**Kick-off: crawler for drained heating mains**

District heating operators must measure wall thickness in old mains without digging them up. They hire our crews, who need a tethered, tracked pipe inspection crawler to carry a measuring head through a drained pipe. We expect to build 12 a year.

**Where it works**
- Steel mains DN 500 to DN 800, inside bores about 495 to 800 mm. It may be set up by hand for each bore.
- Wet, dirty pipe: IP65.
- It goes in through a chamber. Ready to enter, with its tether plugged in but no head on, it stays within 470 mm wide, 470 mm high and 700 mm long, and weighs at most 100 kg.

**What it does**
- Pulls at least 1,000 N, at 10 m/min or more.
- Carries a 12 kg head with its axis within 15 mm of the pipe's axis.
- Turns the head endlessly: at least 30 N m and 8 rpm.
- Survives 1,700 N of end thrust if the head meets an obstacle.
- Presses on the pipe's crown, if at all, with no more than 1,500 N.
- Shows the operator a lit picture ahead and behind.

**What it must fit**
- Existing heads: 52 mm pilot, hollow M20 x 1.5 bolt, three 6 mm lugs at 120 degrees.
- Existing tether: 300 V DC, 900 W, earth and one fibre, with an M20 x 1.5 end fitting. A dead crawler is dragged out by it, with up to 4,000 N.

**Cost**
- Build cost at most 45,000 dollars each, with no budget for dies, moulds or patterns.

Processes and suppliers are open.

The designer's answer:

**1. Grip decides the number of tracks**

With its head the crawler weighs about 92 kg, or 900 N. In an 800 mm pipe two lower tracks stand at 27 degrees and press with 900 / cos 27 = 1,010 N in all. A 1,000 N pull would then need a friction of 1.

A third track pushed against the crown with 800 N raises the sum to 1,700 / cos 27 + 800 = 2,710 N, and the friction needed falls to 0.37. I choose three tracks with studded steel cleats.

Three equal arms at 120 degrees would centre themselves. On a chamber's flat floor, though, the two lower tracks would stand on their edges, tilted by 60 degrees. Two tracks that can lie flat, with one above, stand firmly.

**2. Reaching from 495 to 800 mm**

- **Lower tracks.** Each hinges on the base and is set by hand, with detents at 0, 27, 31, 38 and 48 degrees. With 1,500 N on the crown of a 500 mm pipe, each bears 2,400 / (2 x cos 53) = 2.0 kN on its outer studs, 56 mm from its hinge: 111 N m. One M10 bolt at 28 mm radius, tightened to 20 kN, holds 20,000 x 0.15 x 2 faces x 28 mm = 168 N m, less what it spends drawing the ears in over 0.2 mm of play. That loss has to be worked out; above a third, the play must be shimmed out.
- **Tool height.** The pipe's axis lies about 212 mm above the crawler's floor line in the smallest bore and 383 mm in the largest. The flange starts at 225 mm and rises by up to 200 mm.
- **Crown.** The upper track starts at 417 mm and must reach about 783 mm. The lift gives 200 mm, the arm 170 mm, and a yoke drawn out by hand another 70 mm for bores over 700 mm.

**3. Lifting the deck straight up**

A parallelogram with 260 mm links, swung from 10 to 71 degrees, gives the 200 mm. It also carries about 56 kg forward by 260 x (cos 10 - cos 71) = 170 mm, on a wheelbase of 295 mm. I use four upright posts, 15.8 mm thick, and one scissor that only pushes.

A Tr 14 x 3 screw with right- and left-hand threads draws the scissor's feet together. It locks itself, so the lift needs no brake. Folded, the scissor's leverage is worst. There four post springs give about 66 N each, which leaves 550 - 264 = 286 N for a drive estimated at 780 N. The lift moves before the arm braces; after that its screw only holds.

**4. Bracing without crushing the wall**

Two scissors, one each side of the tool motor, raise the upper track. One gearmotor turns both screws through five spur gears, so they can't drift apart as two motors could. The arm lifts about 23 kg and braces with 800 N, which is 1,030 N. The drive gives an estimated 1,900 N when folded.

A rigid arm would jam on a weld bead. Four springs therefore carry the track on rockers. Their combined rate is about 87 N/mm, so they give some 180 N at rest and 1,500 N at the end of 15 mm. A sensor stops the arm at 800 N in the springs and lets it follow the wall; for 800 N on the crown, that setting must rise by the weight of track and rockers. The track also pitches 4 degrees each way.

**5. A drive that hides inside its belt**

A 42 mm motor beside each lower track would make the crawler 410 + 2 x 42 = 494 mm wide, which is over the limit. The motor lies between the belt's runs, in a bay 42.6 mm high.

- **Torque.** 6.2 N m x 1.5 (bevels) x 28/17 (spurs) x 0.92 = 14 N m at the wheel. Over a 35 mm pitch radius that is 400 N a track, 1,200 N in all.
- **Speed.** 134 rpm / 1.5 / (28/17) = 54 rpm. At 220 mm of belt a turn that is 11.9 m/min.
- **Pinion.** The bevel teeth push with about 620 N. A needle bearing in the motor mount keeps most of it off the gearhead's own bearings.
- **Spur gears.** They fit in 9 mm under a cover, so their faces are only 8 mm wide. The flanks see about 1,200 MPa, more than through-hardened steel bears for long, so pinion, idle gear and wheel gear are carburised 20MnCr5.
- **Belt.** T10, 45 mm wide. The wheels carry the wall's load. Acetal strips 1.5 mm under the teeth only help the belt over beads.

**6. Turning the head**

A 12 N m gearmotor drives 30 into 90 teeth: about 35 N m at 10 rpm. The flange shaft is hollow, with a slip ring behind it. End thrust passes from a 38 mm shoulder through the front bearing into the cover.

**7. Getting a dead crawler out**

The screws stay locked, so it comes out braced. The track brakes must slip: 0.18 x 35 x 1.5 x 28/17 = 15.6 N m, or 445 N a track before gear friction. If a third of the full 4,000 N reaches the drawn-out yoke, its legs see 1,333 N x 146 mm / (2 x 16.6 x 13² / 6) = 208 MPa. They are 13 mm thick, in S355.

**8. Power, cables and seals**

- Two 500 W converters make 36 V. They sit on the finned lid of the left box, and their heat also passes through an aluminium stand into the base.
- Three motor drivers sit in the base and three in the rear box.
- Limited only one by one, the converters could together take 2 x 500 = 1,000 W before losses, and the tether gives 900 W. The controller therefore also holds the six drivers to 18 A in all. Tool, lamps, cameras, modem and controller take up to 4 A more. That makes 22 A x 36 V = 792 W, or 792 / 0.9 = 880 W from the tether with converters at least 90% efficient. The drives slow down when several peak at once.
- The deck's feed hangs in a free loop behind the left box. The upper track's lead has its own loop.
- Lip seals close the drive shafts, lead screws and flange shaft where they enter a dry room. Lids have gaskets or sealant, and cables pass through M12 glands or sealed connectors.
- Each lamp holds two LED boards with a camera between them; one looks forward, one back.

**9. What twelve a year allows**

The cost aim rules out castings. Base, boxes and gear case are milled from 6061 aluminium, so inside corners carry cutter radii. Deck, frame and saddle are laser-cut steel, welded; the deck's top is milled afterwards, because strips, gibs, screw blocks and rear box need one flat face. The aim also gives one track module used three times (the upper one has its own outer plate and pivots), one motor frame size for all six drives, and belt wheels cut with a stock gear hob.

**Bought:** gearmotors, bevel gears, belts, lead screws, chain, bearings, seals, slip ring, converters, modem, cameras, connectors.

**Order of assembly**
1. Build three track modules: motor and mount, body, gear side, wheels, belt, outer side, gears. Tension the belts.
2. Fit lift motor, drivers, screw, posts and springs to the base.
3. Pin on the lift scissor, hang the lower tracks, mount the left box.
4. Weld the deck, mill its top, add sleeves and frame, ream the sleeves in a jig, paint, press in the bushes.
5. Fit the arm drive, scissors, control box and lamps, then lower the deck over the posts and pin the lift scissor's heads into its rails.
6. Add the tool drive, saddle, yoke and upper track, then the tether's anchor. Connect the cables and test for leaks.

**Service**
- Each track unplugs at a keyed connector.
- Belts are tensioned from the ends of the side plates.
- A hex key through the front caps winds the arm by hand.

**Check against the brief**

| Target | Verdict |
|---|---|
| Bores 495 to 800 mm | Met by geometry; side plates clear the wall by only about 3 mm, to be tested |
| Axis within 15 mm | Met: 13 mm high at 495 mm, about 9 mm at 500 mm, adjustable to zero above about 515 mm |
| 470 x 470 x 700 mm | Met: 410 x 417 x 618 mm |
| 100 kg | Met: 80 kg estimated |
| 1,000 N pull | Drives give 1,200 N; grip to be tested |
| 10 m/min | Met: 11.9 |
| 12 kg head | To be tested |
| 30 N m, 8 rpm, endless | Met: 35 N m, 10 rpm |
| 1,700 N thrust | Open: 6 MPa at the cover's bearing shoulder, but the thin 6807 should take only about 1 kN of pure thrust, a quarter of its static rating. It needs an angular-contact or thrust bearing; the raised posts' bending is to be worked out, then all to be tested |
| Crown force 1,500 N | Springs reach it only when closed; the current limit near that point is to be tested. It can't relieve locked screws at a step in the wall, so the controller must stop the tracks before the springs close |
| Lit picture both ways | Camera and two LED boards each way; brightness and view past the head to be tested |
| Head and tether fittings | Nominal sizes match: 52 mm, M20 x 1.5 twice, three 6 mm slots at 120 degrees; the slots still need a clearance |
| 300 V, 900 W | Met: 880 W at most, losses included, by the controller's joint limit on the drivers; peak draw to be tested |
| 4,000 N recovery | Posts and scissors at full reach to be worked out; then to be tested |
| IP65 | To be tested |
| 45,000 dollars, no tooling | Not costed; served by the repeated module, stock hob and tool-free processes, but the belt's moulded cleats must suit a supplier's existing mould |

**Trade-offs and open points**
- Inside the pipe, nothing releases the brace after a power failure. The arm needs a release that works without power, unless the buyer agrees to a braced drag.
- At full camber the lower tracks' leads have almost no slack, and must be lengthened.
- The post springs suit a few lifts a job, not millions of strokes.
- Some like plugs on the boards can be swapped, so each plug and its socket must carry the same label; labels aren't in the model yet.
- Some bearings, such as those on the lift motor's sprocket and at the arm screws' front ends, are pushed on through their balls, which can dent the races. They must be pressed onto their shafts first, and their housing seats eased to a sliding fit.

design.py (build123d, millimetres) builds the pieces and their assembly, and ends with product, the parts list, where each made piece names the folder of its shop programs. Its other words: bodies: what moves as one, the first standing still; joins: how the copies of a body hold; joints: a tree, each at 0 in the pose drawn; stops: copies that meet at the end of a range; loops: pins that close a linkage; couples: gears, screws, belts and cables; rolls: how it runs on the floor; springs: their two ends; cables: drawn only; order: each copy with the way it comes from, and how far; show: about six seconds of the product at work; along: threaded on before the wire is fixed; yearly: how many are made in a year; spec: the ratings, loads, sizes and flows of such a product; drives: what moves each axis; tools: tool points with their payload. Part 1 of 6:

FILE: design.py
"""Tethered three-track crawler for inspecting heating mains from inside. Front at -y, its own left at +x."""
import math
from contextlib import contextmanager
from functools import cache

from build123d import *


# ---------------------------------------------------------------- stock and standards
SHEET_1, SHEET_2, SHEET_23, SHEET_3, SHEET_34, PLATE_5, PLATE_6, PLATE_8, PLATE_10 = 1.21, 1.9, 2.28, 3.04, 3.42, 4.76, 6.35, 7.94, 9.53
PITCH = {3: 0.5, 4: 0.7, 5: 0.8, 6: 1, 8: 1.25, 10: 1.5, 12: 1.5, 16: 1.5, 20: 1.5}  # from M12 on they are fine threads, EN 60423
CLEAR = {3: 3.4, 4: 4.5, 5: 5.5, 6: 6.6, 8: 9, 10: 10.5}
COUNTERBORE = {3: 6.2, 4: 7.6, 5: 9.2, 6: 11}
BEARINGS = {"688": (8, 16, 5), "6000": (10, 26, 8), "6001": (12, 28, 8), "6802": (15, 24, 5), "6804": (20, 32, 7), "6805": (25, 37, 7), "6807": (35, 47, 7), "6902": (15, 28, 7)}  # all 2RS, clearance C3
LEAD_IN = 0.5  # chamfer of seats and shaft ends
PRESS, K5, RUN = 0.03, 0.01, 0.04  # added to a pressed shaft and to a bearing's seat, taken off a running shaft
DOWEL_GRIP, SEAL_GRIP = 0.02, 0.005  # taken off the hole of a dowel that carries load, and off a lip seal's
HOUSING = {size: round(outside - (0.015 if size == "6001" else 0.005), 3) for size, (_, outside, _) in BEARINGS.items()}  # K7, and N7 where the outer ring turns
GASKET_T, GASKET_GAP = 1, 0.8  # as cut and as squeezed

# ---------------------------------------------------------------- track module, about its own middle; gears on the -x side
GAUGE, TRACK_Y, TRACK_Z, UPPER_Z = 320, 5, 41, 376
WHEEL_Y, WHEEL_W, WHEEL_TEETH, WHEEL_D = 147.5, 44, 22, 68
BELT_W, BELT_PITCH, BELT_BACK, BELT_TOOTH = 45, 10, 1, 2.5  # T10; the side plates guide its edges
BELT_R = WHEEL_TEETH * BELT_PITCH / (2 * math.pi)
BELT_LENGTH = round(4 * WHEEL_Y + WHEEL_TEETH * BELT_PITCH)
WHEEL_HOB = dict(module=3, teeth=WHEEL_TEETH, shift=0.68, backlash=1.5)  # a shifted stock hob cuts the gap for a T10 tooth
WHEEL_BLANK = WHEEL_HOB["module"] * (WHEEL_TEETH + 2 + 2 * WHEEL_HOB["shift"])
CLEAT_PITCH, CLEAT_W, CLEAT_T, STUDS, STUD_PITCH = 3 * BELT_PITCH, 15, 4.2, 4, 9  # a cleat stands over every third tooth
CLEAT_FOOT, CLEAT_RELIEF = 7, 1  # only this much lies on the belt, which bends freely under both wings
CLEATS = BELT_LENGTH // CLEAT_PITCH
SIDE_IN, SIDE_OUT, SIDE_R, SIDE_CHAMFER, CAP_H = 23, 38, 35.5, 6, 7
BODY_Y, BODY_Z, BAY_Z, BAY_Y, WHEEL_ROOM = 118, 28.5, 21.3, (-108, 108), 72
BELT_STRIP_T = 1.5  # a wheel sinks 1.3 between two cleats, and the strips lie 1.5 under the belt's teeth, so the wheels carry the wall's load
STRIP_W, STRIP_TABS, STRIP_TAB, TAB_GROOVE = 2 * SIDE_IN - 0.6, (-82, 82), (24, 2.3), 2.7
STRIP_FLAT, RAMP_ANGLE, RAMP_R, RAMP_L = 208, 20, 15, 9  # a strip's ends dip 5.6 under the teeth
STRIP_RUN = [RAMP_L, (RAMP_ANGLE, RAMP_R), STRIP_FLAT, (RAMP_ANGLE, RAMP_R), RAMP_L]
SPUR_M, SPUR_W, SPUR_X, GEAR_TEETH, PINION_TEETH, BACKLASH = 1.5, 8, -43, 28, 17, 0.1
SPUR_HARDEN = dict(hrc=60, case=0.3, quench="oil")  # pinion, idle gear and wheel gear are carburised, 58 to 62 HRC, and run in EP gear grease
IDLE_Y = -WHEEL_Y + SPUR_M * (GEAR_TEETH + PINION_TEETH) / 2
CROSS_Y = IDLE_Y + SPUR_M * PINION_TEETH
BEVEL_M, BEVEL_TEETH, BEVEL_FACE, BEVEL_SPACER = 1.5, (16, 24), 7, 32
PINION_BACK, PINION_SHIM, SHAFT_SHOULDER = 31.5, 0.5, 5  # from the bevels' apex to the motor's face
MOUNT_Y, MOUNT_T, MOUNT_SINK = CROSS_Y + PINION_BACK + PINION_SHIM + SHAFT_SHOULDER, 17, 9.5
MOUNT_FLOOR, MOUNT_PINS, PILOT_DEPTH = 13, 4.75, 4  # from the motor's face: its screws' heads, the mount's dowels, the end of the pilot's bore
MOUNT_SCREW, *MOUNT_DOWELS = [(MOUNT_Y - MOUNT_PINS, z) for z in (0, -17.5, 17.5)]
PINION_WASHER = (3.2, 12, 1)  # under the screw that draws the bevel pinion against its shim
SEAL_W, SEAT_DEPTH, GEAR_SINK, HUB_BORE = 5, 10.2, 3.5, 22.6
WHEEL_BEARINGS = {-1: ("6902", SEAT_DEPTH + 0.5, 26), 1: ("6802", SEAT_DEPTH, HUB_BORE)}  # by side: size, depth of the seat, bore behind it
GEAR_SEAL = (15, 28, 4)  # on the gear side, where it is pressed home against the bearing's outer ring
WHEEL_KEY, GEAR_KEY, HUB_KEY, MOTOR_KEY = (5, 5, 25), (5, 5, 8), (3, 3, 14), (2, 2, 14)  # DIN 6885 B
GEAR_KEYWAY_R, GEAR_KEY_EDGE = 0.5, 0.25  # the wheel gear's keyway has round corners for the quench, which the key's standard chamfer clears
WHEEL_SEAT, GEAR_SEAT, BEVEL_KEY_X, BEVEL_SEAT_END, IDLE_PIN_SEAT = 17, 13, HUB_KEY[2] / 2 - SIDE_IN, -6, 8 - DOWEL_GRIP
TIE_Z, TIE_SINK = 24.9, 7
TIE_SCREWS = [(y, z) for y in (-103, -20, 63) for z in (-TIE_Z, TIE_Z)]
TIE_DOWELS = {s: [(-50, s * TIE_Z), (50, -s * TIE_Z)] for s in (-1, 1)}  # by side
COVER_SCREWS = [(y, s * z) for y, z in ((-124.5, 21), (-67.5, 9)) for s in (-1, 1)]
CAP_SCREW_R, TIP_X, TIP_SEAT = 16, 29, WHEEL_Y + 28
HATCH_AT, UPPER_HATCH_AT, HATCH_SCREWS = (104.5, 0), (-93, 4.5), [(u, v) for u in (-18, 18) for v in (-16.5, 16.5)]
OVAL_Y, OVAL_SCREWS = 140, [(-6, -13), (-6, 13)]
TRACK_GLAND_Y, HANGER_SCREWS = 99, (-32, -14, 14, 32)
TRUNNION_D, TRUNNION_HEAD, CUP_PLUG_H = 12, (14.5, 2), 5
TRUNNION_SEAT = TRUNNION_D - DOWEL_GRIP

# ---------------------------------------------------------------- needle bearing HK1612, in which a track's bevel pinion runs
NEEDLE_BORE = 16  # shaft diameter, inside the needles
NEEDLE_OD = 22  # outside diameter, once pressed in
NEEDLE_L = 12  # width
NEEDLE_NEEDLE = 2  # needle diameter
NEEDLE_N = 22  # needles
NEEDLE_WALL = 1.0  # cup wall
NEEDLE_SEAT, NEEDLE_SINK = NEEDLE_OD - PRESS, 0.2  # the seat is R7; the cup lies this far under the mount's face

# ---------------------------------------------------------------- gearmotors, 42 mm
MOTOR_D, MOTOR_PILOT, MOTOR_PCD, BRAKED_L, PLAIN_L = 42, 22, 32, 144, 128
TRACK_SHAFT_L, SHAFT_L = 23.5, 33.5
MOTOR_SCREWS = [(s * MOTOR_PCD / 8 ** 0.5, t * MOTOR_PCD / 8 ** 0.5) for s in (-1, 1) for t in (-1, 1)]

# ---------------------------------------------------------------- base
BASE_X, BASE_Y, BASE_Z, BASE_TOP, BUMPER_T = 107, (-162, 195), 10, 64, 7
BASE_FOOT = BASE_Z + SHEET_34 + GASKET_GAP
BAY_X, BAY_FRONT, CEILING, MOTOR_CEILING, WALL_T, NOTCH_X, NOTCH_Y, NOTCH_TOP = 62, -148, 52, 58, 13, 72, 77, 52
BELLY_SCREWS = [(s * x, y) for s in (-1, 1) for x, y in ((22, -155), *((67, y) for y in range(-150, 190, 42)), (28, 158.5), (24, 187))]
BUMPER_SCREWS, BUMPER_HOLES, BUMPER_SCREW_Z, BUMPER_DRAIN_Z = (-98, -33, 33, 98), (-90, -25, 25, 90), 57.5, 19
BASE_GLANDS, BASE_SOCKETS, BASE_EARTH = [(-55, 46), (55, 46)], [(-55, 25), (55, 25)], (98, 176)
BASE_BOARDS, BASE_DUMP = (-122, -72.5, -23), (-48, -60)
CHAIN_WELL, HOOD_WELL, BEARING_PLUG = (22.5, 14), (21, 25), 36
HOOD_X, HOOD_H, HOOD_ROOF, HOOD_SCREW, HOOD_FOOT = 70, 50, 2.5, (63, 180), (1, 5)
ANCHOR_SCREWS = [(s * 33, z) for s in (-1, 1) for z in (24, 52)]
SWIVEL_Y, SWIVEL_Z, SWIVEL_W, SWIVEL_END, SWIVEL_TOP, SWIVEL_GLAND = 32, 88, 32, 60, 31, 27
SWIVEL_FLOOR, SWIVEL_LID_Y, SWIVEL_EARTH = -6.5, 10, (23, -4)
SWIVEL_SCREWS = [(y, z) for y in (14.5, 55.5) for z in (-12.5, 26.5)]
PIVOT, PIVOT_SEAT, CLAMP_M, CLAMP_R, CLAMP_ANGLE, CAMBER = (114, 60), 8 - DOWEL_GRIP, 10, 28, -120, 50  # hinge of a lower track
EAR_R, EAR_TOP, LUG_R, CAMBER_L, CAMBER_PLAY, EAR_T = 40, 3.5, 6.5, 84, 0.2, 10
CAMBER_SCREWS, CAMBER_SCREW_X, LEDGE_Y = (-27, 0, 27), 86, 36
DETENT_R, DETENT_ANGLE, DETENT_D, DETENTS = 36.5, -129, 1.6, (0, 27, 31, 38, 48)  # the floor, and pipes of 800, 700, 600 and 500
PLUNGER_L, PLUNGER_WAY = 12, 6.2
POST_X, POST_Y, POST_D, POST_PLAY, POST_TOP, CUP_T = 94, 102, 16, 0.2, 310, SHEET_2
POSTS = [(s * POST_X, t * POST_Y) for s in (-1, 1) for t in (-1, 1)]
DECK_SPRING = dict(wire=1.8, outer=28, active_coils=18, free_length=258)

# ---------------------------------------------------------------- screws and scissors
THREAD_D, LEAD, THREAD_END, BEARING_Y, SCREW_RISE = 14, 3, 150, 152, 27  # Tr 14 x 3, right and left hand
BLOCK_T, BLOCK_SCREW, TAIL_SCREW, BLOCK_GRIP = 17, (16.8, 5), (19.5, 5), 23
ARM_BLOCK, LIFT_BLOCK, TAIL_BLOCK = (45, 38), (46, 42), (54, HOOD_H)
ARM_CAP, LIFT_CAP = dict(size=(25, 22), holes=(9.3, 7.8), up=0), dict(size=(30, 22), holes=(10.8, 7), up=4)
BLOCK_COVER, BLOCK_COVER_SCREWS = (-13, 14), [(12.5, -8), (12.5, 9)]  # on both sides of the lift's block: forward of the bearing's face, and up from the screw
SCREW_SEAL, KEEPER = (15, 24, SEAL_W), 34
KEEPER_SCREWS = [(s * 11.5, t * 11.5) for s in (-1, 1) for t in (-1, 1)]
SLIDE_W, SLIDE_L, STRIP_T, SLIDE_SCREW_Y = 38, 296, 3, 15  # a strip is screwed down at its middle, and its ends are free to grow
NUT_D, NUT_FLANGE, NUT_SINK, NUT_FLOAT = 22, 5, 3, 0.3  # each nut is centred by its screw while the carrier rests on the strip, and is then tightened
FOOT_Y, FOOT_RISE, HEAD_Y = 118, 18, (-27, -11)
NUT_SCREWS = [(s * 10.3, t * 10.3) for s in (-1, 1) for t in (-1, 1)]
GROOVE_X, GROOVE_Z, GIB_PLAY, GIB_X, GIB_SEAT = 16.8, (-17.2, -12), 0.15, 33, 9
GIB_SCREWS, ARM_GIB_SCREWS = ([(26.5, s * y) for s in (-1, 1) for y in row] for row in ((35, 70, 105, 140), (25, 75, 144)))
LINK_SHORT, LINK_LONG, LINK_W, LINK_H, PIN_D, PIN_L, SLOT_W = 122.5, 144.5, 28, 20, 10, 40, 10.3
LINK_L, CHEEK_GAP, LINK_BOSS, END_BUSH, CROSS_BUSH, CROSS_HEAD = LINK_SHORT + LINK_LONG, 30, 30, (10, 12, 20), (12, 14, 12), (16, 1.5)
SHOE, SHOE_RIM, SHOE_FLANGE, HEAD_PIN_L, CLIP_GROOVE, CLIP_LAND = 14, 2, 1.6, 36, (8, PIN_L / 2 + 0.2, 1.1), 3  # the groove is DIN 6799's
LIFT, LIFT_SLOPE, ARM, ARM_SLOPE, ARM_X = 200, 15, 170, 39, 60  # slants of the slots, and the strokes that these links give

# ---------------------------------------------------------------- the lift's roller chain 05B-1 and the arm's spur gears
CHAIN_PITCH, CHAIN_ROLLER, CHAIN_SLACK, LIFT_LINKS = 8, 5, 0.3, 26
SPROCKET_TEETH, SPROCKET_T, HUB_FACE, HUB_SHOULDER, HUB_L = 12, 2.8, 19, 8, 15  # each hub ends in a seat for a bearing 6804
SPROCKET_R, SPROCKET_Y = CHAIN_PITCH / 2 / math.sin(math.pi / SPROCKET_TEETH), BEARING_Y + HUB_FACE
LIFT_MOTOR_Z = BASE_TOP + SCREW_RISE - ((LIFT_LINKS - SPROCKET_TEETH) * CHAIN_PITCH - CHAIN_SLACK) / 2
LIFT_SPROCKETS = [(0, LIFT_MOTOR_Z), (0, BASE_TOP + SCREW_RISE)]
ARM_TEETH, ARM_GEAR_W, IDLER_FACE = (22, 34), 7, HUB_FACE - 0.5  # on the shafts, and idle between them
ARM_MOTOR_RISE = math.sqrt((SPUR_M * sum(ARM_TEETH)) ** 2 - ARM_X ** 2)
ARM_SHAFTS = [(-ARM_X, SCREW_RISE), (ARM_X, SCREW_RISE), (0, SCREW_RISE + ARM_MOTOR_RISE)]  # up from the deck
ARM_IDLERS = [(s * ARM_X / 2, SCREW_RISE + ARM_MOTOR_RISE / 2) for s in (-1, 1)]
GEAR_LAND, GEAR_BRIDGE_T, GEAR_BRIDGE_SINK, HUB_ROOM = HUB_FACE + HUB_SHOULDER, 9, 4.5, 11  # the bridge lies on that land and shuts the gears in
GEAR_BRIDGE_SCREWS = [(s * x, z) for s in (-1, 1) for x, z in ((26, 89), (32, 16))]

# ---------------------------------------------------------------- deck and frame
DECK_TOP, DECK_X, DECK_WAIST, DECK_Y = 128, 110, 92, (-169, 232)
DECK_UNDER = DECK_TOP - PLATE_8
DECK_SKIM, RAIL_BED = PLATE_10 - PLATE_8, 26  # milled off the welded deck, all but the beds of the lift's rails
RIB_X, RIB_H, RAIL_Y, RAIL_H = 36, 12, 150.5, 68
DOUBLER_X, DOUBLER_L = (24, 83), 20
SLEEVE_D, SLEEVE_Z, BUSH = 21, (68, 280), (16, 18, 20)
FRAME_Z, FRAME_Y, BRACKET_Y, EYE_X, BRACKET_H = 250, 140, 128, 112, 26
FRAME_TOP = FRAME_Z + PLATE_6
EYE_D, EYE_HOLE, EYE_RISE, EYE_FOOT = 28, 17, BRACKET_H + 18, 24
GUARD_X, GUARD_Z, GUARD_Y, GUARD_L, GUARD_NIP = 162, 240, 25, 346, (14, 12)
GUARD_RUN = [20, (30, 3), 21, (28, 3), 19]  # flats, and bends as (angle, inner radius)
GUARD_HOLES = [(75, GUARD_RUN[2] / 2 + v) for v in (-3, 3)]  # in the right guard's middle flat
PAD_Y, PAD_SCREW, PAD_T = (-133, 0, 133), 8, 5
BAND_X, BAND_Y, BAND_W, BAND_SLOT = -129, -92, 36, 52  # the slot in degrees round the bow
BAND_RUN = [28, (180, (FRAME_Z - DECK_TOP) / 2 - SHEET_23), 239]
BAND_SCREWS, BAND_TOP_Y, BAND_TAIL_SCREWS = (-134, -120), -102, [(-120, 98), (-120, 112)]
BAND_TIE_X, BAND_TIES = -132, (-100, -10, 80)
CLIP_RISE, CLIP_D, CLIP_T, DECK_CLIPS, POWER_CLIP = 16, 14, 1.6, [(-66, 221), (66, 221)], (109, 6)  # the P-clips of the deck's feed
SONDE_AT, STAY_SCREWS = (-99.5, 205), [(-66, 16), (-76, 62)]

# ---------------------------------------------------------------- saddle and rockers
SADDLE_TOP, SADDLE_Y, TONGUE_Y, TIE_TOP, ROD_Y, END_CAP_Y = 341, 116, (15, 24), 316, 63, (82, 107)
SLOT_RIB, SLOT_RIB_ENDS = (10, 14), (-70, 3)  # the ribs beside a slanted slot: from its middle, and from the folded link's head
RATING_PLATE, RATING_Z, RATING_SCREWS = (70, 40), 311, [(u, v) for u in (-31, 31) for v in (-16, 16)]
RISER, RISER_X, RISER_Z, RISER_SLOT = 70, 23.5, (272, 300), 8.4  # drawn out by hand for pipes over 700
RISER_BOLTS, CLAMP_WASHER = [(s * RISER_X, z) for s in (-1, 1) for z in RISER_Z], (8.4, 21, 4)  # DIN 7349
YOKE_Y, YOKE_LEG, HORN_Z, BAR_W, BAR_Y, BAR_UNDER = 9.5, (11, 36), 296, 26, 77, SADDLE_TOP - PLATE_10
YOKE_T = 13  # drawn out and braced, its legs bear a third of the tether's 4000 N at 210 MPa
ROD_L, SEAT_T, SEAT_D, SPRING_TRAVEL, ROCKER_W, ROCKER_Y, ROCKER_END, ROCKER_PITCH = 40, 2, 17, 15, 24, 82, 12, 4
ROCKER_SPRING = dict(wire=2.8, outer=22, active_coils=4, free_length=40)  # the four give 180 N at rest and 1500 N on their stop
SENSOR_Y, SENSOR_L, SENSOR_ROD = -32, 36, (-15, 44)  # the sensor that reads their travel; its rod's ends from the saddle's top
ROCKER_UNDER, ROCKER_BELLY = SADDLE_TOP + ROD_L - UPPER_Z, SADDLE_TOP + SPRING_TRAVEL - UPPER_Z  # from the trunnion
ROCKER_SLANT = [(22, ROCKER_BELLY + 12), (ROD_Y - 12.5, ROCKER_UNDER)]
END_FLOAT, ROD_BORE, TRUNNION_CAP, CAP_STUB, TRUNNION_TAP = 0.3, 8.2, (20, 2.5), 10, 12
TRUNNION_L = ARM_X + ROCKER_W / 2 - SIDE_OUT + END_FLOAT
STOP_T, STOP_H, STOP_LUG, STOP_SCREWS = 9.5, 20, (41, 50), [(y, 0) for y in HANGER_SCREWS[::3]]

# ---------------------------------------------------------------- rotary drive, about the output axis at the case's back; +z is forward
ROTARY_Y, ROTARY_Z, LOBE, ROTARY_M, ROTARY_TEETH, ROTARY_W = -152, 225, 60, 1, (90, 30), 12
CASE_T, CASE_BACK, COVER_T, RING_H, RING_D, FLANGE_D, FLANGE_Z = 26, 10, 6, 43, 85, 63, (43.5, 59)
CASE_SCREWS = [(0, 92), (-35, 46), (35, 46), (-57, 0), (57, 0), (-32, -45), (32, -45)]
CASE_DOWELS, CASE_EARS, TAB_Z, EAR_SPACER = [(9, 91), (-23.5, -49)], [(-59, 13), (59, 13)], -63, 15
TUBE_SCREWS = [(33 * math.cos(a), LOBE + 33 * math.sin(a)) for a in map(math.radians, (90, 210, 330))]
FLANGE_SEAL, THRUST_Z = (38, 52, 7), CASE_T + 2 + BEARINGS["6807"][2]  # the seal runs on the shoulder that takes the tool's thrust to the front bearing
TOOL_THREAD, SOCKET_L = (49, 33), 16  # M20 x 1.5, from and to
TUBE_L, TUBE_END, PINION_HUB = BRAKED_L + 8, 6, (15, 22)
SLIP_SCREWS, ROTARY_KEY, ROTARY_GEAR_Z, STAND_BOLTS = [(-27, 0), (27, 0)], (8, 7, 12), 12, [(-13, -164), (13, -164)]

# ---------------------------------------------------------------- boxes, boards, lamps
DRIVER, DRIVER_SCREWS, BOSS_H, PCB_T = (66, 48), (-28, 28), 6, 1.6
CONTROLLER, CONTROLLER_SCREWS = (90, 56), [(u, v) for u in (-41, 41) for v in (-20, 20)]
BRIDGE_AT, BRIDGE_H = (9, -1), 3.5  # the driver's power stage, under the board
POWER_ROW, SIGNAL_ROW = dict(supply=-24.6, onward=-9.8, motor=6.5, dump=19.8), dict(bus=-26.8, bus_on=-16.5, sensors=-3.7, encoder=8.5, spring=17.5, program=26.6)
DRIVER_PLUGS = {name: (u, v) for row, v in ((POWER_ROW, 18.3), (SIGNAL_ROW, -21.6)) for name, u in row.items()}
CONTROLLER_PLUGS = dict(supply=(-26, 20), onward=(26, 20), modem=(-37, 5), front=(-25, -22), rear=(25, -22), bus=(37, 6), rear_bus=(37, -7), tool=(-24, -5))
REAR_X, REAR_H, REAR_HUMP, REAR_DEPTH, REAR_WALL, LID_T = 86, 84, 113, 71, 6.5, 6
REAR_LID_SCREWS = [(s * x, z) for s in (-1, 1) for x, z in ((81.5, 4.5), (28, 3.3), (81.5, 79.5), (17, 109.7))]
REAR_FEET = [(s * x, y) for s in (-1, 1) for x, y in ((32, 6.5), (42, 56))]
MOTOR_GLANDS, REAR_GLANDS, REAR_SOCKET = [(-66.5, 66), (66.5, 66)], [(-71, 20), (71, 20), (65, 40)], (-65, 40)  # all clear of the boards' parts
REAR_BOARDS, REAR_BOARD_Z, REAR_DUMP, REAR_SEAMS = (-49.5, 0, 49.5), 42, (-12, 16), (11, 72)
REAR_CORNER = 10  # inside; in both upper corners a well leads the cables past the gears' room
CABLE_WELLS = [(s * (REAR_X - REAR_WALL - REAR_CORNER), REAR_H - REAR_WALL - REAR_CORNER) for s in (-1, 1)]
BOX_WALL, BOX_FLOOR = 7, 10
POWER_BOX, POWER_AT, POWER_PAD, POWER_WALL = (248, 99, 43), (115, 66, 183.5), 7, 11
FIN_BANKS, FIN_BANK, FIN_GAPS, FIN_PITCH, FIN_GAP, FIN_H = (-48, 70), (40, 84), 9, 8.4, 5.2, 9
FIN_SCREWS = [(u, v) for u in (-14, 14) for v in (-39, 39)]
POWER_FEET = [(y, z) for y in (-35, 45) for z in (153, 213)]
POWER_GLANDS, GLAND_Z = {-1: (-27, 0, 27), 1: (-27,)}, 22  # by end
BRICK_SCREWS, MODEM_X = [(-24.15, -25.4), (24.15, 25.4)], 10
BOX_EARTHS, LID_EARTH, LID_BOSS, STRAP_AT = [(76, -29), (62, -18)], (4, -24), 4, (0, 6)  # left bare of paint
STAND_X, STAND_W, STAND_BEND, STAND_SCREWS = 56, 110, 10, [(67, TRACK_Y + y) for y in (-42, 0, 42)]
STAND_RUN = [POWER_AT[0] - POWER_PAD - STAND_X - STAND_BEND - PLATE_6, (90, STAND_BEND), 143]
CONTROL_BOX, CONTROL_DROP, CONTROL_FEET = (124, 81, 53), 10, (-45, 45)  # it hangs so low that its lid comes off under the guard
CONTROL_AT = (-97.5, 28, FRAME_Z - CONTROL_DROP - CONTROL_BOX[1] / 2)
CONTROL_GLANDS, LEDGE_H = {-1: [(-22, 37), (0, 37), (22, 37), (11, 22)], 1: [(-22, 37), (0, 37), (22, 37)]}, 4  # by end
LAMP, LAMP_R, BEZEL_T, WINDOW_Y, WINDOW_D, LENS_D, GLASS_T = (66, 146, 36), 9, 6, 41, 52, 20, 3
LAMP_SCREWS = [(s * x, y) for s in (-1, 1) for x, row in ((17, (-67.5, 67.5)), (27.5, (-58, -20, 0, 20, 58))) for y in row]
LAMP_FEET, LAMP_GLAND, LAMP_FLOOR, LED_BOARD_Z = [(-21, v) for v in (-40, 0, 40)], (12, 50), 14, 21
LAMP_POST_X, LAMP_POST_Y, FOOT_SCREWS = (84, 98, 106), -165, [(-38, v) for v in (-24, 0, 24)]
LAMP_POST_SCREWS = [(x, FRAME_Z + PLATE_6 / 2) for x in (87.7, 94.3)]
LAMP_STEP = (17, 12)  # off its back, to clear the cambered track
FRONT_LAMP, REAR_LAMP = (134, LAMP_POST_Y - PLATE_5, 185), (0, 218, 292)
LED_BOARD_D, MASK_RISE, MASK_T, WINDOWS = 52, 3, 3.5, [(0, -WINDOW_Y), (0, WINDOW_Y)]
LEDS = [(r * math.cos(a), r * math.sin(a)) for r, n in ((8, 6), (14.4, 12), (20.8, 18)) for a in (2 * math.pi * (k + 0.5) / n for k in range(n))]

X, Y, Z = Vector(1, 0, 0), Vector(0, 1, 0), Vector(0, 0, 1)


# ================================================================ sketches and features
def polar(r, degrees, u=0, v=0):
    return u + r * math.cos(math.radians(degrees)), v + r * math.sin(math.radians(degrees))


def at(point, way=Z, x=None):
    """A place whose z axis points along way."""
    return Location(Plane(origin=point, z_dir=way, x_dir=x or (Y if abs(Vector(way).X) > 0.9 else X)))


def seats(way, level, spots):
    """Places on the face that looks along way, at that coordinate; spots are its other two coordinates."""
    axis = max(range(3), key=lambda i: abs(tuple(way)[i]))
    return [at((*spot[:axis], level, *spot[axis:]), way) for spot in spots]


def rect(u0, u1, v0, v1, r=0):
    with BuildSketch() as sketch:
        with Locations(((u0 + u1) / 2, (v0 + v1) / 2)):
            RectangleRounded(abs(u1 - u0), abs(v1 - v0), r) if r else Rectangle(abs(u1 - u0), abs(v1 - v0))
    return sketch.sketch


def panel(length, width, r=0):
    return rect(-length / 2, length / 2, -width / 2, width / 2, r)


def disc(d, *spots):
    with BuildSketch() as sketch:
        with Locations(*(spots or [(0, 0)])):
            Circle(d / 2)
    return sketch.sketch


def slot(a, b, width):
    with BuildSketch() as sketch:
        with Locations(((a[0] + b[0]) / 2, (a[1] + b[1]) / 2)):
            SlotCenterToCenter(math.dist(a, b), width, rotation=math.degrees(math.atan2(b[1] - a[1], b[0] - a[0])))
    return sketch.sketch


def outline(*corners):
    """A polygon; a third number rounds that corner."""
    points = [c[:2] for c in corners]
    turn = sum(a[0] * b[1] - a[1] * b[0] for a, b in zip(points, points[1:] + points[:1]))
    face = Face(Wire.make_polygon(points if turn > 0 else points[::-1]))
    for u, v, r in (c for c in corners if len(c) == 3):
        face = face.fillet_2d(r, [face.vertices().sort_by_distance((u, v, 0))[0]])
    return Sketch([face])


def mirrored(*half):
    """A polygon that is symmetric about u = 0, from its corners at u > 0."""
    return outline(*half, *((-c[0], *c[1:]) for c in half[::-1]))


def blended(sketch, r):
    """The sketch with its inside corners rounded for a cutter."""
    face = sketch.faces()[0]
    ring = lambda v: sum(face.is_inside((*polar(0.2, a + 1, v.X, v.Y), 0)) for a in range(0, 360, 10))
    return Sketch([face.fillet_2d(r, [v for v in face.outer_wire().vertices() if ring(v) > 19])])


def pad(sketch, axis, start, end, mode=Mode.ADD):
    """Extrudes a sketch along an axis. Its u and v are the other two axes, in the order x, y, z."""
    plane = Plane.YZ.offset(start) if axis == X else Plane.XZ.offset(-start) if axis == Y else Plane.XY.offset(start)
    extrude(plane * sketch, amount=abs(end - start), dir=axis * math.copysign(1, end - start), mode=mode)


def cut(sketch, axis, start, end):
    pad(sketch, axis, start, end, Mode.SUBTRACT)


def section(*corners):
    """Half the section of a round piece, from (diameter, z); a third number chamfers that corner."""
    points, spots = [], [Vector(c[0] / 2, c[1]) for c in corners]
    for k, c in enumerate(corners):
        near = (spots[k - 1], spots[(k + 1) % len(spots)])
        points += [spots[k] + (n - spots[k]).normalized() * c[2] for n in near] if len(c) == 3 else [spots[k]]
    return Plane.XZ * outline(*((p.X, p.Y) for p in points))


def turned(*corners):
    revolve(section(*corners), Axis.Z)


def sunk(places, *corners):
    """Cuts a round hole of that section, which runs down from z = 0, at each place."""
    tool = Solid.revolve(section((0, 0), *corners, (0, corners[-1][1])).face(), 360, Axis.Z)
    with Locations(*places):
        add(tool, mode=Mode.SUBTRACT)


def drill(places, d, depth):
    sunk(places, (d, 0), (d, -depth))


def seat(places, d, depth):
    """A reamed or bored seat with a lead-in."""
    sunk(places, (d + 2 * LEAD_IN, 0), (d, -LEAD_IN), (d, -depth))


def bearing_seat(places, size, depth=None):
    seat(places, HOUSING[size], depth or BEARINGS[size][2])


def seal_seat(places, seal, depth):
    seat(places, seal[1] - SEAL_GRIP, depth)


def tap(places, m, depth):
    """A blind thread, with the core hole running on under it."""
    core = m - PITCH[m]
    sunk(places, (m, 0), (m, -depth), (core, -depth), (core, -depth - 2 * PITCH[m]))


def tap_through(places, m, depth):
    drill(places, m, depth)


def countersink(places, m, depth):
    head = 2.24 * m
    sunk(places, (head, 0), (CLEAR[m], (CLEAR[m] - head) / 2), (CLEAR[m], -depth))


def counterbore(places, m, sink, depth):
    sunk(places, (COUNTERBORE[m], 0), (COUNTERBORE[m], -sink), (CLEAR[m], -sink), (CLEAR[m], -depth))


def gland_hole(places, m, depth):
    """A gland's thread, and the cable's way on from it."""
    core = m - PITCH[m]
    sunk(places, (m, 0), (m, -8), (core, -8), (core, -depth)) if depth > 11 else tap_through(places, m, depth)


def involute(module, teeth, shift=0, backlash=BACKLASH, tip=None):
    """A hobbed gear's outline, 20 degrees, with a tooth on +u."""
    angle, pitch = math.radians(20), module * teeth / 2
    base, root, tip = pitch * math.cos(angle), pitch - (1.25 - shift) * module, tip or pitch + (1 + shift) * module
    inv = lambda a: math.tan(a) - a
    half = lambda r: math.degrees((module * (math.pi / 2 + 2 * shift * math.tan(angle)) - backlash) / (2 * pitch) + inv(angle) - inv(math.acos(base / r)))
    corner = module * (math.pi / 4 - 1.25 * math.tan(angle)) + backlash / 2  # half the width of the hob's tip
    swept = lambda r: 180 / teeth - math.degrees(math.acos(root / r) - (math.sqrt(r * r - root * root) - corner) / pitch)
    foot, low = swept(root), max(base + 0.02, root + 0.4 * module)
    neck = (2 * root + low) / 3
    tooth = [Edge.make_three_point_arc(*(polar(tip, s * half(tip)) for s in (-1, 0, 1))), Edge.make_line(polar(root, foot), polar(root, 360 / teeth - foot))]
    for s in (-1, 1):
        tooth += [Edge.make_three_point_arc(polar(root, s * foot), polar(neck, s * swept(neck)), polar(low, s * half(low))),
                  Edge.make_three_point_arc(*(polar(r, s * half(r)) for r in (low, (low + tip) / 2, tip)))]
    return Sketch([Face(Wire([e.rotate(Axis.Z, 360 * k / teeth) for k in range(teeth) for e in tooth]))])


KEY_DEPTH = {2: (1.2, 1), 3: (1.8, 1.4), 5: (3, 2.3), 8: (4, 3.3)}  # DIN 6885: in the shaft, in the hub


def hub_keyway(bore, key, start, end, r=0):
    cut(rect(0, bore / 2 + KEY_DEPTH[key[0]][1], -key[0] / 2, key[0] / 2, r), Z, start, end)


def shaft_keyway(d, key, middle, run_out=0):
    """Its round ends lie beyond the key; run_out takes it on to the shaft's end, either way."""
    ends = (middle - key[2] / 2 + min(run_out, 0), middle + key[2] / 2 + max(run_out, 0))
    cut(slot((0, ends[0]), (0, ends[1]), key[0]), X, d / 2 - KEY_DEPTH[key[0]][0], d)


def key_place(d, key, middle):
    """Where a key lies in its shaft's coordinates."""
    return at((d / 2 - KEY_DEPTH[key[0]][0], 0, middle), X, Z)


def facets(run, t):
    """The flats of a strip that is folded upward: a place on the underside at each one's start, y along it."""
    place, found = Location(), []
    for item in run:
        if isinstance(item, tuple):
            place = place * Pos(0, 0, item[1] + t) * Rot(item[0], 0, 0) * Pos(0, 0, -item[1] - t)
        else:
            found.append(place)
            place = place * Pos(0, item, 0)
    return found


def folded(run, t, width):
    """That strip, centred on x = 0."""
    for place, length, bend in zip(facets(run, t), run[::2], [*run[1::2], None]):
        extrude(place * rect(-width / 2, width / 2, 0, length), amount=t)
        if bend:
            edge = place * Pos(0, length, 0)
            revolve(edge * (Plane.XZ * rect(-width / 2, width / 2, 0, t)), Axis((edge * Pos(0, 0, bend[1] + t)).position, X), bend[0])


def belt_spot(wheels, r, s, out):
    """The point s along a belt that runs anticlockwise round equal wheels, and that far outside its pitch line; and the way out."""
    for k in range(len(wheels) * 2):
        a, b, c = (Vector(wheels[(k + i) % len(wheels)]) for i in range(3))
        normal = math.degrees(math.atan2(b.Y - a.Y, b.X - a.X)) - 90
        if s <= (b - a).length:
            p = a + (b - a).normalized() * s
            return polar(r + out, normal, p.X, p.Y), normal
        s -= (b - a).length
        wrap = r * math.radians((math.degrees(math.atan2(c.Y - b.Y, c.X - b.X)) - 90 - normal) % 360)
        if s <= wrap:
            return polar(r + out, normal + math.degrees(s / r), b.X, b.Y), normal + math.degrees(s / r)
        s -= wrap


def belt_outline(wheels, r, pitch, back, land, tooth):
    """A toothed belt round two wheels; tooth is its half width at the root, at the tip, and its height."""
    run = math.dist(*wheels)
    length = 2 * run + 2 * math.pi * r
    flank = [(-tooth[0], -land), (-tooth[1], -land - tooth[2]), (tooth[1], -land - tooth[2]), (tooth[0], -land), (pitch / 2, -land)]
    inside = [belt_spot(wheels, r, (run + k * pitch + s) % length, out)[0] for k in range(round(length / pitch)) for s, out in flank]
    return slot(*wheels, 2 * (r + back)) - outline(*inside)


def chain_pins(sprockets, links):
    """Each pin's place, and the way out from it; a link lies in the middle of the first run."""
    r, step, run = SPROCKET_TEETH * CHAIN_PITCH / (2 * math.pi), CHAIN_PITCH - CHAIN_SLACK / links, math.dist(*sprockets[:2])
    return [belt_spot(sprockets, r, (run / 2 + (k - 0.5) * step) % (links * step), SPROCKET_R - r) for k in range(links)]


class Scissor:
    """Two crossed links. Their feet ride on the nuts; their heads run on shoes in slots that fall toward the middle."""

    def __init__(self, screw_z, lower, slope, stroke):
        self.lower, self.upper, self.foot_z, self.slope = lower, LINK_L - lower, screw_z + FOOT_RISE, slope
        self.angle, fall = math.acos(FOOT_Y / lower), math.tan(math.radians(slope))
        self.cross_z = self.foot_z + lower * math.sin(self.angle)
        self.head = (self.upper * math.cos(self.angle), self.foot_z + LINK_L * math.sin(self.angle))
        a, b = LINK_L, self.upper * fall  # the rise is a sin - b cos of the links' angle, less its value when folded
        raised = math.asin((stroke + a * math.sin(self.angle) - b * math.cos(self.angle)) / math.hypot(a, b)) + math.atan2(b, a)
        self.slot_end = (self.upper * math.cos(raised), self.head[1] - (self.head[0] - self.upper * math.cos(raised)) * fall)
        self.cross_end = self.foot_z + lower * math.sin(raised) - stroke
        self.nut_travel = FOOT_Y - lower * math.cos(raised)

    def slots(self, zero):
        """Both slanted slots, with v counted from the height zero."""
        (u, v, _), length = (Vector(self.head) + Vector(self.slot_end)) / 2, math.dist(self.head, self.slot_end) + SHOE
        front, rear = (Pos(s * u, v - zero) * Rot(0, 0, s * self.slope) * panel(length, SHOE, 2.6) for s in (-1, 1))
        return front + rear


LIFT_SCISSOR = Scissor(BASE_TOP + SCREW_RISE, LINK_SHORT, LIFT_SLOPE, LIFT)
ARM_SCISSOR = Scissor(DECK_TOP + SCREW_RISE, LINK_LONG, ARM_SLOPE, ARM)


# ================================================================ track module
TRACK_WHEELS = [(WHEEL_Y, 0), (-WHEEL_Y, 0)]


def side_plate(s):
    """What both side plates share; s is the side, -1 or 1."""
    pad(slot((-WHEEL_Y, 0), (WHEEL_Y, 0), 2 * SIDE_R), X, s * SIDE_IN, s * SIDE_OUT)
    chamfer(faces().sort_by(Axis.X)[0 if s < 0 else -1].edges(), SIDE_CHAMFER)
    thick, inside = SIDE_OUT - SIDE_IN, lambda *spots: seats(-s * X, s * SIDE_IN, spots)
    bearing, depth, bore = WHEEL_BEARINGS[s]
    bearing_seat(inside((-WHEEL_Y, 0)), bearing, depth)  # lip seal and bearing
    drill(inside((-WHEEL_Y, 0)), bore, thick)
    bearing_seat(inside((CROSS_Y, 0)), "6000")
    drill(inside((CROSS_Y, 0)), 21, 9)
    drill(inside(*TIE_DOWELS[s], *MOUNT_DOWELS), 4.02, 9)
    half, z = STRIP_TAB[0] / 2, BODY_Z + BELT_STRIP_T + 0.2 - TAB_GROOVE / 2
    grooves = [slot((y - half, t * z), (y + half, t * z), TAB_GROOVE) for y in STRIP_TABS for t in (-1, 1)]
    cut(Sketch() + grooves, X, s * SIDE_IN, s * (SIDE_IN + STRIP_TAB[1] + 0.2))  # for the belt strips' tabs
    cut(slot((WHEEL_Y - 2.5, 0), (WHEEL_Y + 3, 0), 12.1), X, s * SIDE_IN, s * SIDE_OUT)  # the idler's axle slides here


def trunnion_seat(s):
    """Reamed right through the side plate; the pin's head lies sunk in its inner face."""
    head, sink = TRUNNION_HEAD
    drill(seats(-s * X, s * SIDE_IN, [(0, 0)]), head + 0.5, sink)
    drill(seats(-s * X, s * SIDE_IN, [(0, 0)]), TRUNNION_SEAT, SIDE_OUT - SIDE_IN)


def with_end_holes(plate, s):
    tip = WHEEL_Y + SIDE_R
    with BuildPart() as p:
        add(plate)
        counterbore(seats(Y, tip, [(s * TIP_X, 0)]), 5, tip - TIP_SEAT, SIDE_R - 4)  # tension screw
        drill(seats(-Y, -tip, [(s * TIP_X, 0)]), COUNTERBORE[5], tip - TIP_SEAT)
        tap(seats(-Y, -TIP_SEAT, [(s * TIP_X, 0)]), 5, 10)  # a spare fixing, plugged by a screw
    return p.part


def gear_room():
    return disc(SPUR_M * (GEAR_TEETH + 2) + 1.6, (-WHEEL_Y, 0)) + slot((IDLE_Y, 0), (CROSS_Y, 0), SPUR_M * (PINION_TEETH + 2) + 2)


def hatch_screws(middle):
    return [(middle[0] + u, middle[1] + v) for u, v in HATCH_SCREWS]


def oval_screws():
    return [(OVAL_Y + u, v) for u, v in OVAL_SCREWS]


@cache
def gear_plate():
    with BuildPart() as p:
        side_plate(-1)
        thick, outside = SIDE_OUT - SIDE_IN, lambda *spots: seats(-X, -SIDE_OUT, spots)
        cut(gear_room(), X, -SIDE_OUT, GEAR_SINK - SIDE_OUT)
        drill(outside((IDLE_Y, 0)), IDLE_PIN_SEAT, thick)
        drill(outside((CROSS_Y, 0)), 14, thick)
        counterbore(outside(MOUNT_SCREW), 4, MOUNT_SINK, thick)
        tap(seats(X, -SIDE_IN, TIE_SCREWS), 4, 8)
        tap(outside(*COVER_SCREWS, *oval_screws()), 3, 7)
        tap(outside(*((y, 0) for y in HANGER_SCREWS)), 6, 10)
        trunnion_seat(-1)  # plugged on the lower tracks
        gland_hole(outside((TRACK_GLAND_Y, 0)), 12, thick)
    return p.part


def outer_side():
    side_plate(1)
    counterbore(seats(X, SIDE_OUT, TIE_SCREWS), 4, TIE_SINK, SIDE_OUT - SIDE_IN)
    tap(seats(X, SIDE_OUT, [(-WHEEL_Y, s * CAP_SCREW_R) for s in (-1, 1)]), 3, 7)


@cache
def outer_plate():
    with BuildPart() as p:
        outer_side()
        cut(rect(HATCH_AT[0] - 12, HATCH_AT[0], -12, 12, 5), X, SIDE_IN, SIDE_OUT)  # to the motor's leads
        tap(seats(X, SIDE_OUT, hatch_screws(HATCH_AT)), 3, 7)
    return p.part


@cache
def upper_plate():
    with BuildPart() as p:
        outer_side()
        trunnion_seat(1)
        tap(seats(X, SIDE_OUT, STOP_SCREWS), 6, 10)
        drill(seats(X, SIDE_OUT, [(CROSS_Y, 0)]), 14, SIDE_OUT - SIDE_IN)  # to drive the cross shaft out of its bearing
        tap(seats(X, SIDE_OUT, oval_screws() + hatch_screws(UPPER_HATCH_AT)), 3, 7)
    return p.part


@cache
def make_gear_plate():
    return with_end_holes(gear_plate(), -1)


@cache
def make_outer_plate():
    return with_end_holes(outer_plate(), 1)


@cache
def make_upper_plate():
    return with_end_holes(upper_plate(), 1)


@cache
def make_track_body():  # its horns back the belt strips' ramps
    knee = STRIP_FLAT / 2 + RAMP_R * math.tan(math.radians(RAMP_ANGLE / 2))
    tip = BODY_Z - (BODY_Y - knee) * math.tan(math.radians(RAMP_ANGLE))
    with BuildPart() as p:
        pad(mirrored((knee, -BODY_Z, RAMP_R), (BODY_Y, -tip), (BODY_Y, tip), (knee, BODY_Z, RAMP_R)) - disc(WHEEL_ROOM, *TRACK_WHEELS), X, -SIDE_IN, SIDE_IN)
        cut(rect(*BAY_Y, -BAY_Z, BAY_Z, 8.5), X, -SIDE_IN, SIDE_IN)
        drill(seats(X, SIDE_IN, TIE_SCREWS), CLEAR[4], 2 * SIDE_IN)
        for s in (-1, 1):
            drill(seats(s * X, s * SIDE_IN, TIE_DOWELS[s]), 4, 9)
    return p.part

@cache
def make_motor_mount():  # carries the motor and the bevel pinion's bearing; dowelled to both side plates and screwed to the gear plate
    with BuildPart() as p:
        pad(rect(-SIDE_IN, SIDE_IN - 0.2, 0.3 - BAY_Z, BAY_Z - 0.3, 1), Z, 0, MOUNT_T)
        seat([at((0, 0, 0), -Z)], MOTOR_PILOT, PILOT_DEPTH)
        seat([at((0, 0, MOUNT_T))], NEEDLE_SEAT, MOUNT_T - PILOT_DEPTH)
        counterbore(seats(Z, MOUNT_T, MOTOR_SCREWS), 4, MOUNT_T - MOUNT_FLOOR, MOUNT_T)
        tap(seats(-X, -SIDE_IN, [(0, MOUNT_PINS)]), 4, 8)
        for s in (-1, 1):
            drill(seats(s * X, s * SIDE_IN, [(z, MOUNT_PINS) for _, z in MOUNT_DOWELS]), 4, 9)
    return p.part


STRIP_MIDDLE = facets(STRIP_RUN, BELT_STRIP_T)[1] * Pos(0, STRIP_FLAT / 2)  # of its sliding face


@cache
def make_belt_strip():  # takes the belt over weld beads, with a ramp at each end
    with BuildPart() as p:
        folded(STRIP_RUN, BELT_STRIP_T, STRIP_W)
        for y in STRIP_TABS:
            extrude(STRIP_MIDDLE * Pos(0, y) * panel(2 * (SIDE_IN + STRIP_TAB[1]), STRIP_TAB[0]), amount=BELT_STRIP_T)
    return p.part


def toothed_wheel():
    pad(Rot(0, 0, 180 / WHEEL_TEETH) * involute(**WHEEL_HOB, tip=WHEEL_D / 2), Z, -WHEEL_W / 2, WHEEL_W / 2)


@cache
def make_drive_wheel():
    with BuildPart() as p:
        toothed_wheel()
        for s in (-1, 1):
            seat([at((0, 0, s * WHEEL_W / 2), s * Z)], WHEEL_SEAT, WHEEL_W / 2)
        hub_keyway(WHEEL_SEAT, WHEEL_KEY, -WHEEL_W / 2, WHEEL_W / 2)
    return p.part


@cache
def make_idler_wheel():
    with BuildPart() as p:
        toothed_wheel()
        for s in (-1, 1):
            bearing_seat([at((0, 0, s * WHEEL_W / 2), s * Z)], "6001")
        drill([at((0, 0, WHEEL_W / 2))], 24, WHEEL_W)
    return p.part


@cache
def make_drive_shaft():  # z along the track's x; k5 on the gear side and j5 on the outer, whose plate is pushed on by hand
    d, clip, half, hub, gear = BEARINGS["6802"][0], SIDE_IN + SEAT_DEPTH, WHEEL_W / 2, WHEEL_SEAT + PRESS, GEAR_SEAT + K5
    with BuildPart() as p:
        turned((0, SPUR_X), (gear, SPUR_X, LEAD_IN), (gear, SPUR_X + SPUR_W), (d + K5, SPUR_X + SPUR_W, 0.3), (d + K5, -half), (hub, -half, LEAD_IN), (hub, half, LEAD_IN),
               (d, half), (d, clip), (14.3, clip), (14.3, clip + 1.1), (d, clip + 1.1), (d, clip + 2.8, LEAD_IN), (0, clip + 2.8))  # groove for a circlip DIN 471
        shaft_keyway(WHEEL_SEAT, WHEEL_KEY, 0)
        shaft_keyway(GEAR_SEAT, GEAR_KEY, SPUR_X + GEAR_KEY[2] / 2, run_out=-1)
    return p.part


@cache
def make_idler_axle():  # its seats are j5
    d, shoulder, end = BEARINGS["6001"][0], WHEEL_W / 2 - BEARINGS["6001"][2], SIDE_OUT - 0.2
    with BuildPart() as p:
        turned((0, -end), (d, -end, 1), (d, -shoulder), (16, -shoulder), (16, shoulder), (d, shoulder), (d, end, 1), (0, end))
        tap_through(seats(X, d / 2, [(0, s * TIP_X) for s in (-1, 1)]), 5, d)
    return p.part


@cache
def make_wheel_gear():
    with BuildPart() as p:
        pad(involute(SPUR_M, GEAR_TEETH), Z, 0, SPUR_W)
        seat([at((0, 0, SPUR_W))], GEAR_SEAT, SPUR_W)
        hub_keyway(GEAR_SEAT, GEAR_KEY, 0, SPUR_W, GEAR_KEYWAY_R)
    return p.part


def bushed_gear(teeth):
    with BuildPart() as p:
        pad(involute(SPUR_M, teeth), Z, 0, SPUR_W)
        seat([at((0, 0, SPUR_W))], 10, SPUR_W)
    return p.part


@cache
def make_idle_gear():
    return bushed_gear(PINION_TEETH)


@cache
def make_pinion_shaft():  # z along the track's x
    d, end = BEARINGS["6000"][0] + K5, SIDE_IN + BEARINGS["6000"][2]
    with BuildPart() as p:
        pad(involute(SPUR_M, PINION_TEETH), Z, SPUR_X, SPUR_X + SPUR_W)
        turned((0, SPUR_X + SPUR_W), (15, SPUR_X + SPUR_W), (12.5, SPUR_X + SPUR_W, 0.4), (12.5, -end), (d, -end), (d, BEVEL_SEAT_END),
               (d - K5, BEVEL_SEAT_END), (d - K5, end, LEAD_IN), (0, end))  # k5 as far as the bevel wheel, j5 beyond
        shaft_keyway(d - K5, HUB_KEY, BEVEL_KEY_X)
    return p.part


@cache
def make_gear_cover():  # z runs outward from the plate; x along the track
    with BuildPart() as p:
        edge = [(-WHEEL_Y, 26), (-119.5, 26, 4), (-113.5, 18, 7), (-61.5, 18, 8)]
        pad(disc(52, (-WHEEL_Y, 0)) + outline(*edge, *((c[0], -c[1], *c[2:]) for c in edge[::-1])), Z, 0, CAP_H)
        chamfer(faces().sort_by(Axis.Z)[-1].edges(), 1)
        cut(gear_room(), Z, 0, CAP_H - 1.5)
        countersink(seats(Z, CAP_H, COVER_SCREWS), 3, CAP_H)
    return p.part


@cache
def make_hub_cap():
    with BuildPart() as p:
        turned((0, -1.2), (HUB_BORE - 0.1, -1.2, 0.4), (HUB_BORE - 0.1, 0), (52, 0), (52, 1.5), (42, CAP_H), (0, CAP_H))
        countersink(seats(Z, CAP_H, [(0, s * CAP_SCREW_R) for s in (-1, 1)]), 3, CAP_H)
    return p.part


@cache
def make_hatch():
    with BuildPart() as p:
        pad(panel(46, 43, 4), Z, 0, SHEET_3)
        countersink(seats(Z, SHEET_3, HATCH_SCREWS), 3, SHEET_3)
    return p.part


@cache
def make_axle_cover():
    with BuildPart() as p:
        pad(slot((-7, 0), (7, 0), 48), Z, 0, SHEET_3)
        countersink(seats(Z, SHEET_3, OVAL_SCREWS), 3, SHEET_3)
    return p.part


# ================================================================ base
CLAMP_SPOT = polar(CLAMP_R, CLAMP_ANGLE)


def detent_spot(camber=0):
    return polar(DETENT_R, DETENT_ANGLE - camber)


def block_screws(x, s):
    """The two screws of the block at the end s of the lead screw at x."""
    u, v = BLOCK_SCREW if s < 0 else TAIL_SCREW
    return [(x + t * u, s * (BEARING_Y + v)) for t in (-1, 1)]


def camber_screws(s):
    return [(s * CAMBER_SCREW_X, TRACK_Y + y) for y in CAMBER_SCREWS]


def gib_screws(s, middle=0):
    """The screws of the gib on the side s of the lead screw at x = middle."""
    return [(middle + s * x, y) for x, y in (ARM_GIB_SCREWS if middle else GIB_SCREWS)]


def board_bosses(spots, level, way):
    pad(disc(8, *spots), Z, level, level + way * BOSS_H)
    tap(seats(way * Z, level + way * BOSS_H, spots), 3, 6)


def base_bay():
    return rect(-BAY_X, BAY_X, BAY_FRONT, BEARING_Y, 10)


@cache
def make_base():
    wall, flange = BEARING_Y + WALL_T, BASE_TOP - NOTCH_TOP
    with BuildPart() as p:
        pad(rect(-BASE_X, BASE_X, *BASE_Y), Z, BASE_FOOT, BASE_TOP)
        chamfer(edges().filter_by(Axis.Y).group_by(Axis.Z)[0], 5)
        for s in (-1, 1):
            cut(rect(s * NOTCH_X, s * (BASE_X + 20), TRACK_Y - NOTCH_Y, TRACK_Y + NOTCH_Y, 10), Z, BASE_FOOT, NOTCH_TOP)
            for t in (-1, 1):
                cut(rect(s * NOTCH_X, s * (BASE_X + 20), TRACK_Y + t * LEDGE_Y, TRACK_Y + t * NOTCH_Y, 10), Z, NOTCH_TOP, BASE_TOP)  # for the hanger's ears
            countersink(seats(Z, BASE_TOP, camber_screws(s)), 6, flange)
            drill(seats(Y, BASE_Y[1], [(s * (PIVOT[0] + CLAMP_SPOT[0]), PIVOT[1] + CLAMP_SPOT[1])]), 10, BASE_Y[1] - TRACK_Y - NOTCH_Y)  # a key reaches the camber bolt through here
            tap(seats(Z, BASE_TOP, [*block_screws(0, s), (s * HOOD_SCREW[0], HOOD_SCREW[1])]), 4, 9)
            tap(seats(Z, BASE_TOP, [(0, s * SLIDE_SCREW_Y)]), 3, 3.6)
            tap(seats(Z, BASE_TOP, gib_screws(s)), 5, 8)
        cut(base_bay(), Z, BASE_FOOT, CEILING)  # motor and drivers
        cut(rect(-MOTOR_D / 2, MOTOR_D / 2, BEARING_Y - PLAIN_L - SHAFT_L - 5, BEARING_Y, 7), Z, CEILING, MOTOR_CEILING)
        cut(rect(-CHAIN_WELL[0], CHAIN_WELL[0], wall, wall + CHAIN_WELL[1], 6.7), Z, BASE_FOOT, BASE_TOP)
        board_bosses([(u, y) for u in DRIVER_SCREWS for y in BASE_BOARDS], CEILING, -1)
        tap(seats(-Z, CEILING, [BASE_DUMP]), 3, 7)
        tap(seats(-Z, BASE_FOOT, BELLY_SCREWS), 4, 9)
        tap(seats(Z, BASE_TOP, STAND_SCREWS), 6, 11.5)
        tap(seats(Z, BASE_TOP, [BASE_EARTH]), 4, 6.5)  # left bare of paint
        tap(seats(Z, BASE_TOP, POSTS), 10, 18)
        tap(seats(-Y, BASE_Y[0], [(x, BUMPER_SCREW_Z) for x in BUMPER_SCREWS]), 4, 9)
        rear, screws = BASE_Y[1], [(u, LIFT_MOTOR_Z + v) for u, v in MOTOR_SCREWS]
        cut(Pos(0, LIFT_MOTOR_Z) * panel(BEARING_PLUG, BEARING_PLUG, 7), Y, rear, wall + CHAIN_WELL[1] / 2)  # for the motor's screws, sprocket and outer bearing
        drill(seats(Y, wall, [(0, LIFT_MOTOR_Z)]), MOTOR_PILOT, WALL_T)
        drill(seats(Y, wall, screws), CLEAR[4], WALL_T)
        tap(seats(Y, rear, ANCHOR_SCREWS), 6, 13)
        gland_hole(seats(Y, rear, BASE_GLANDS), 12, rear - BEARING_Y + 8)
        gland_hole(seats(Y, rear, BASE_SOCKETS), 16, rear - BEARING_Y + 8)
    return p.part


@cache
def make_belly_plate():
    with BuildPart() as p:
        pad(rect(-NOTCH_X - 2, NOTCH_X + 2, *BASE_Y, 6), Z, 0, SHEET_34)
        countersink(seats(-Z, 0, BELLY_SCREWS), 4, SHEET_34)
    return p.part


@cache
def make_bumper():  # z forward, y up from the floor
    with BuildPart() as p:
        pad(mirrored((BASE_X - 11, BASE_Z), (BASE_X, BASE_Z + 11), (BASE_X, BASE_TOP)), Z, 0, BUMPER_T)
        chamfer([e for e in faces().sort_by(Axis.Z)[-1].edges() if e.center().Y < BASE_Z + 8], 6)
        counterbore(seats(Z, BUMPER_T, [(x, BUMPER_SCREW_Z) for x in BUMPER_SCREWS]), 4, 4, BUMPER_T)
        drill(seats(Z, BUMPER_T, [(x, BUMPER_SCREW_Z) for x in BUMPER_HOLES]), 4.5, BUMPER_T)
        drill(seats(Z, BUMPER_T, [(0, BUMPER_DRAIN_Z)]), 3.4, BUMPER_T)
    return p.part


@cache
def make_camber_block():  # about the hinge
    inner, top, half = NOTCH_X - PIVOT[0], NOTCH_TOP - PIVOT[1], (CAMBER_L - CAMBER_PLAY) / 2
    with BuildPart() as p:
        lug = [(-1, -LUG_R), (3, -LUG_R), (LUG_R, -3), (LUG_R, 3), (3, LUG_R), (-LUG_R, LUG_R), (-LUG_R, top)]
        pad(outline((inner, -38), (-1, -38, 3), *lug, (inner, top)), Y, -half, half)
        tap(seats(Z, top, [(CAMBER_SCREW_X - PIVOT[0], y) for y in CAMBER_SCREWS]), 6, 14.5)
        tap_through(seats(Y, half, [detent_spot()]), 6, PLUNGER_L)
        drill(seats(-Y, -half, [detent_spot()]), PLUNGER_WAY, 2 * half - PLUNGER_L)  # the plunger goes in through here on its key
        drill(seats(Y, half, [CLAMP_SPOT]), CLEAR[CLAMP_M], 2 * half)
        for s in (-1, 1):
            seat(seats(s * Y, s * half, [(0, 0)]), PIVOT_SEAT, half)
            cut(outline((LUG_R, s * half), (LUG_R - 1.5, s * half), (LUG_R, s * (half - 0.8))), Z, -LUG_R, LUG_R)  # leads it into the hanger
    return p.part


@cache
def make_camber_hanger():  # about the hinge
    face, half, axle = GAUGE / 2 - SIDE_OUT - PIVOT[0], CAMBER_L / 2, TRACK_Z - PIVOT[1]
    ear = blended((disc(2 * EAR_R) & rect(-EAR_R, 0, -EAR_R, EAR_TOP)) + disc(2 * LUG_R) + rect(0, face, -EAR_R, LUG_R), 3.5)
    with BuildSketch() as curved_slot:
        with BuildLine(mode=Mode.PRIVATE) as arc:
            CenterArc((0, 0), CLAMP_R, CLAMP_ANGLE, -CAMBER)
        SlotArc(arc.edges()[0], CLAMP_M + 0.2)
    with BuildPart() as p:
        pad(ear - curved_slot.sketch, Y, -half - EAR_T, half + EAR_T)
        drill(seats(Y, half + EAR_T, [(0, 0)]), 8.03, CAMBER_L + 2 * EAR_T)
        drill(seats(Y, half + EAR_T, [detent_spot(camber) for camber in DETENTS]), DETENT_D, EAR_T)
        cut(rect(-50, 0, -half, half), Z, -50, LUG_R)
        cut(rect(-half, half, -LUG_R - 1.8, 20, 1.8), X, 0, face)
        countersink(seats(-X, 0, [(y, axle) for y in HANGER_SCREWS]), 6, face)
    return p.part


@cache
def make_camber_nut():  # the hinge pin keeps it from turning
    with BuildPart() as p:
        pad(blended(slot((0, 0), CLAMP_SPOT, 2 * LUG_R) + disc(22, CLAMP_SPOT), 5), Z, 0, PLATE_10)
        drill([at((0, 0, PLATE_10))], 8.2, PLATE_10)
        tap_through(seats(Z, PLATE_10, [CLAMP_SPOT]), CLAMP_M, PLATE_10)
    return p.part


@cache
def make_post():
    d, top = POST_D - POST_PLAY, POST_TOP - BASE_TOP - CUP_T
    with BuildPart() as p:
        turned((0, -17), (10, -17, 1), (10, -3), (7.7, -3), (7.7, 0), (d, 0), (d, top, 1), (0, top))  # M10
        drill(seats(X, d / 2, [(0, top - 8)]), 4, d)  # for a tommy bar
    return p.part


@cache
def make_spring_cup():
    with BuildPart() as p:
        pad(disc(DECK_SPRING["outer"] + 1) - disc(CLEAR[10]), Z, 0, CUP_T)
    return p.part
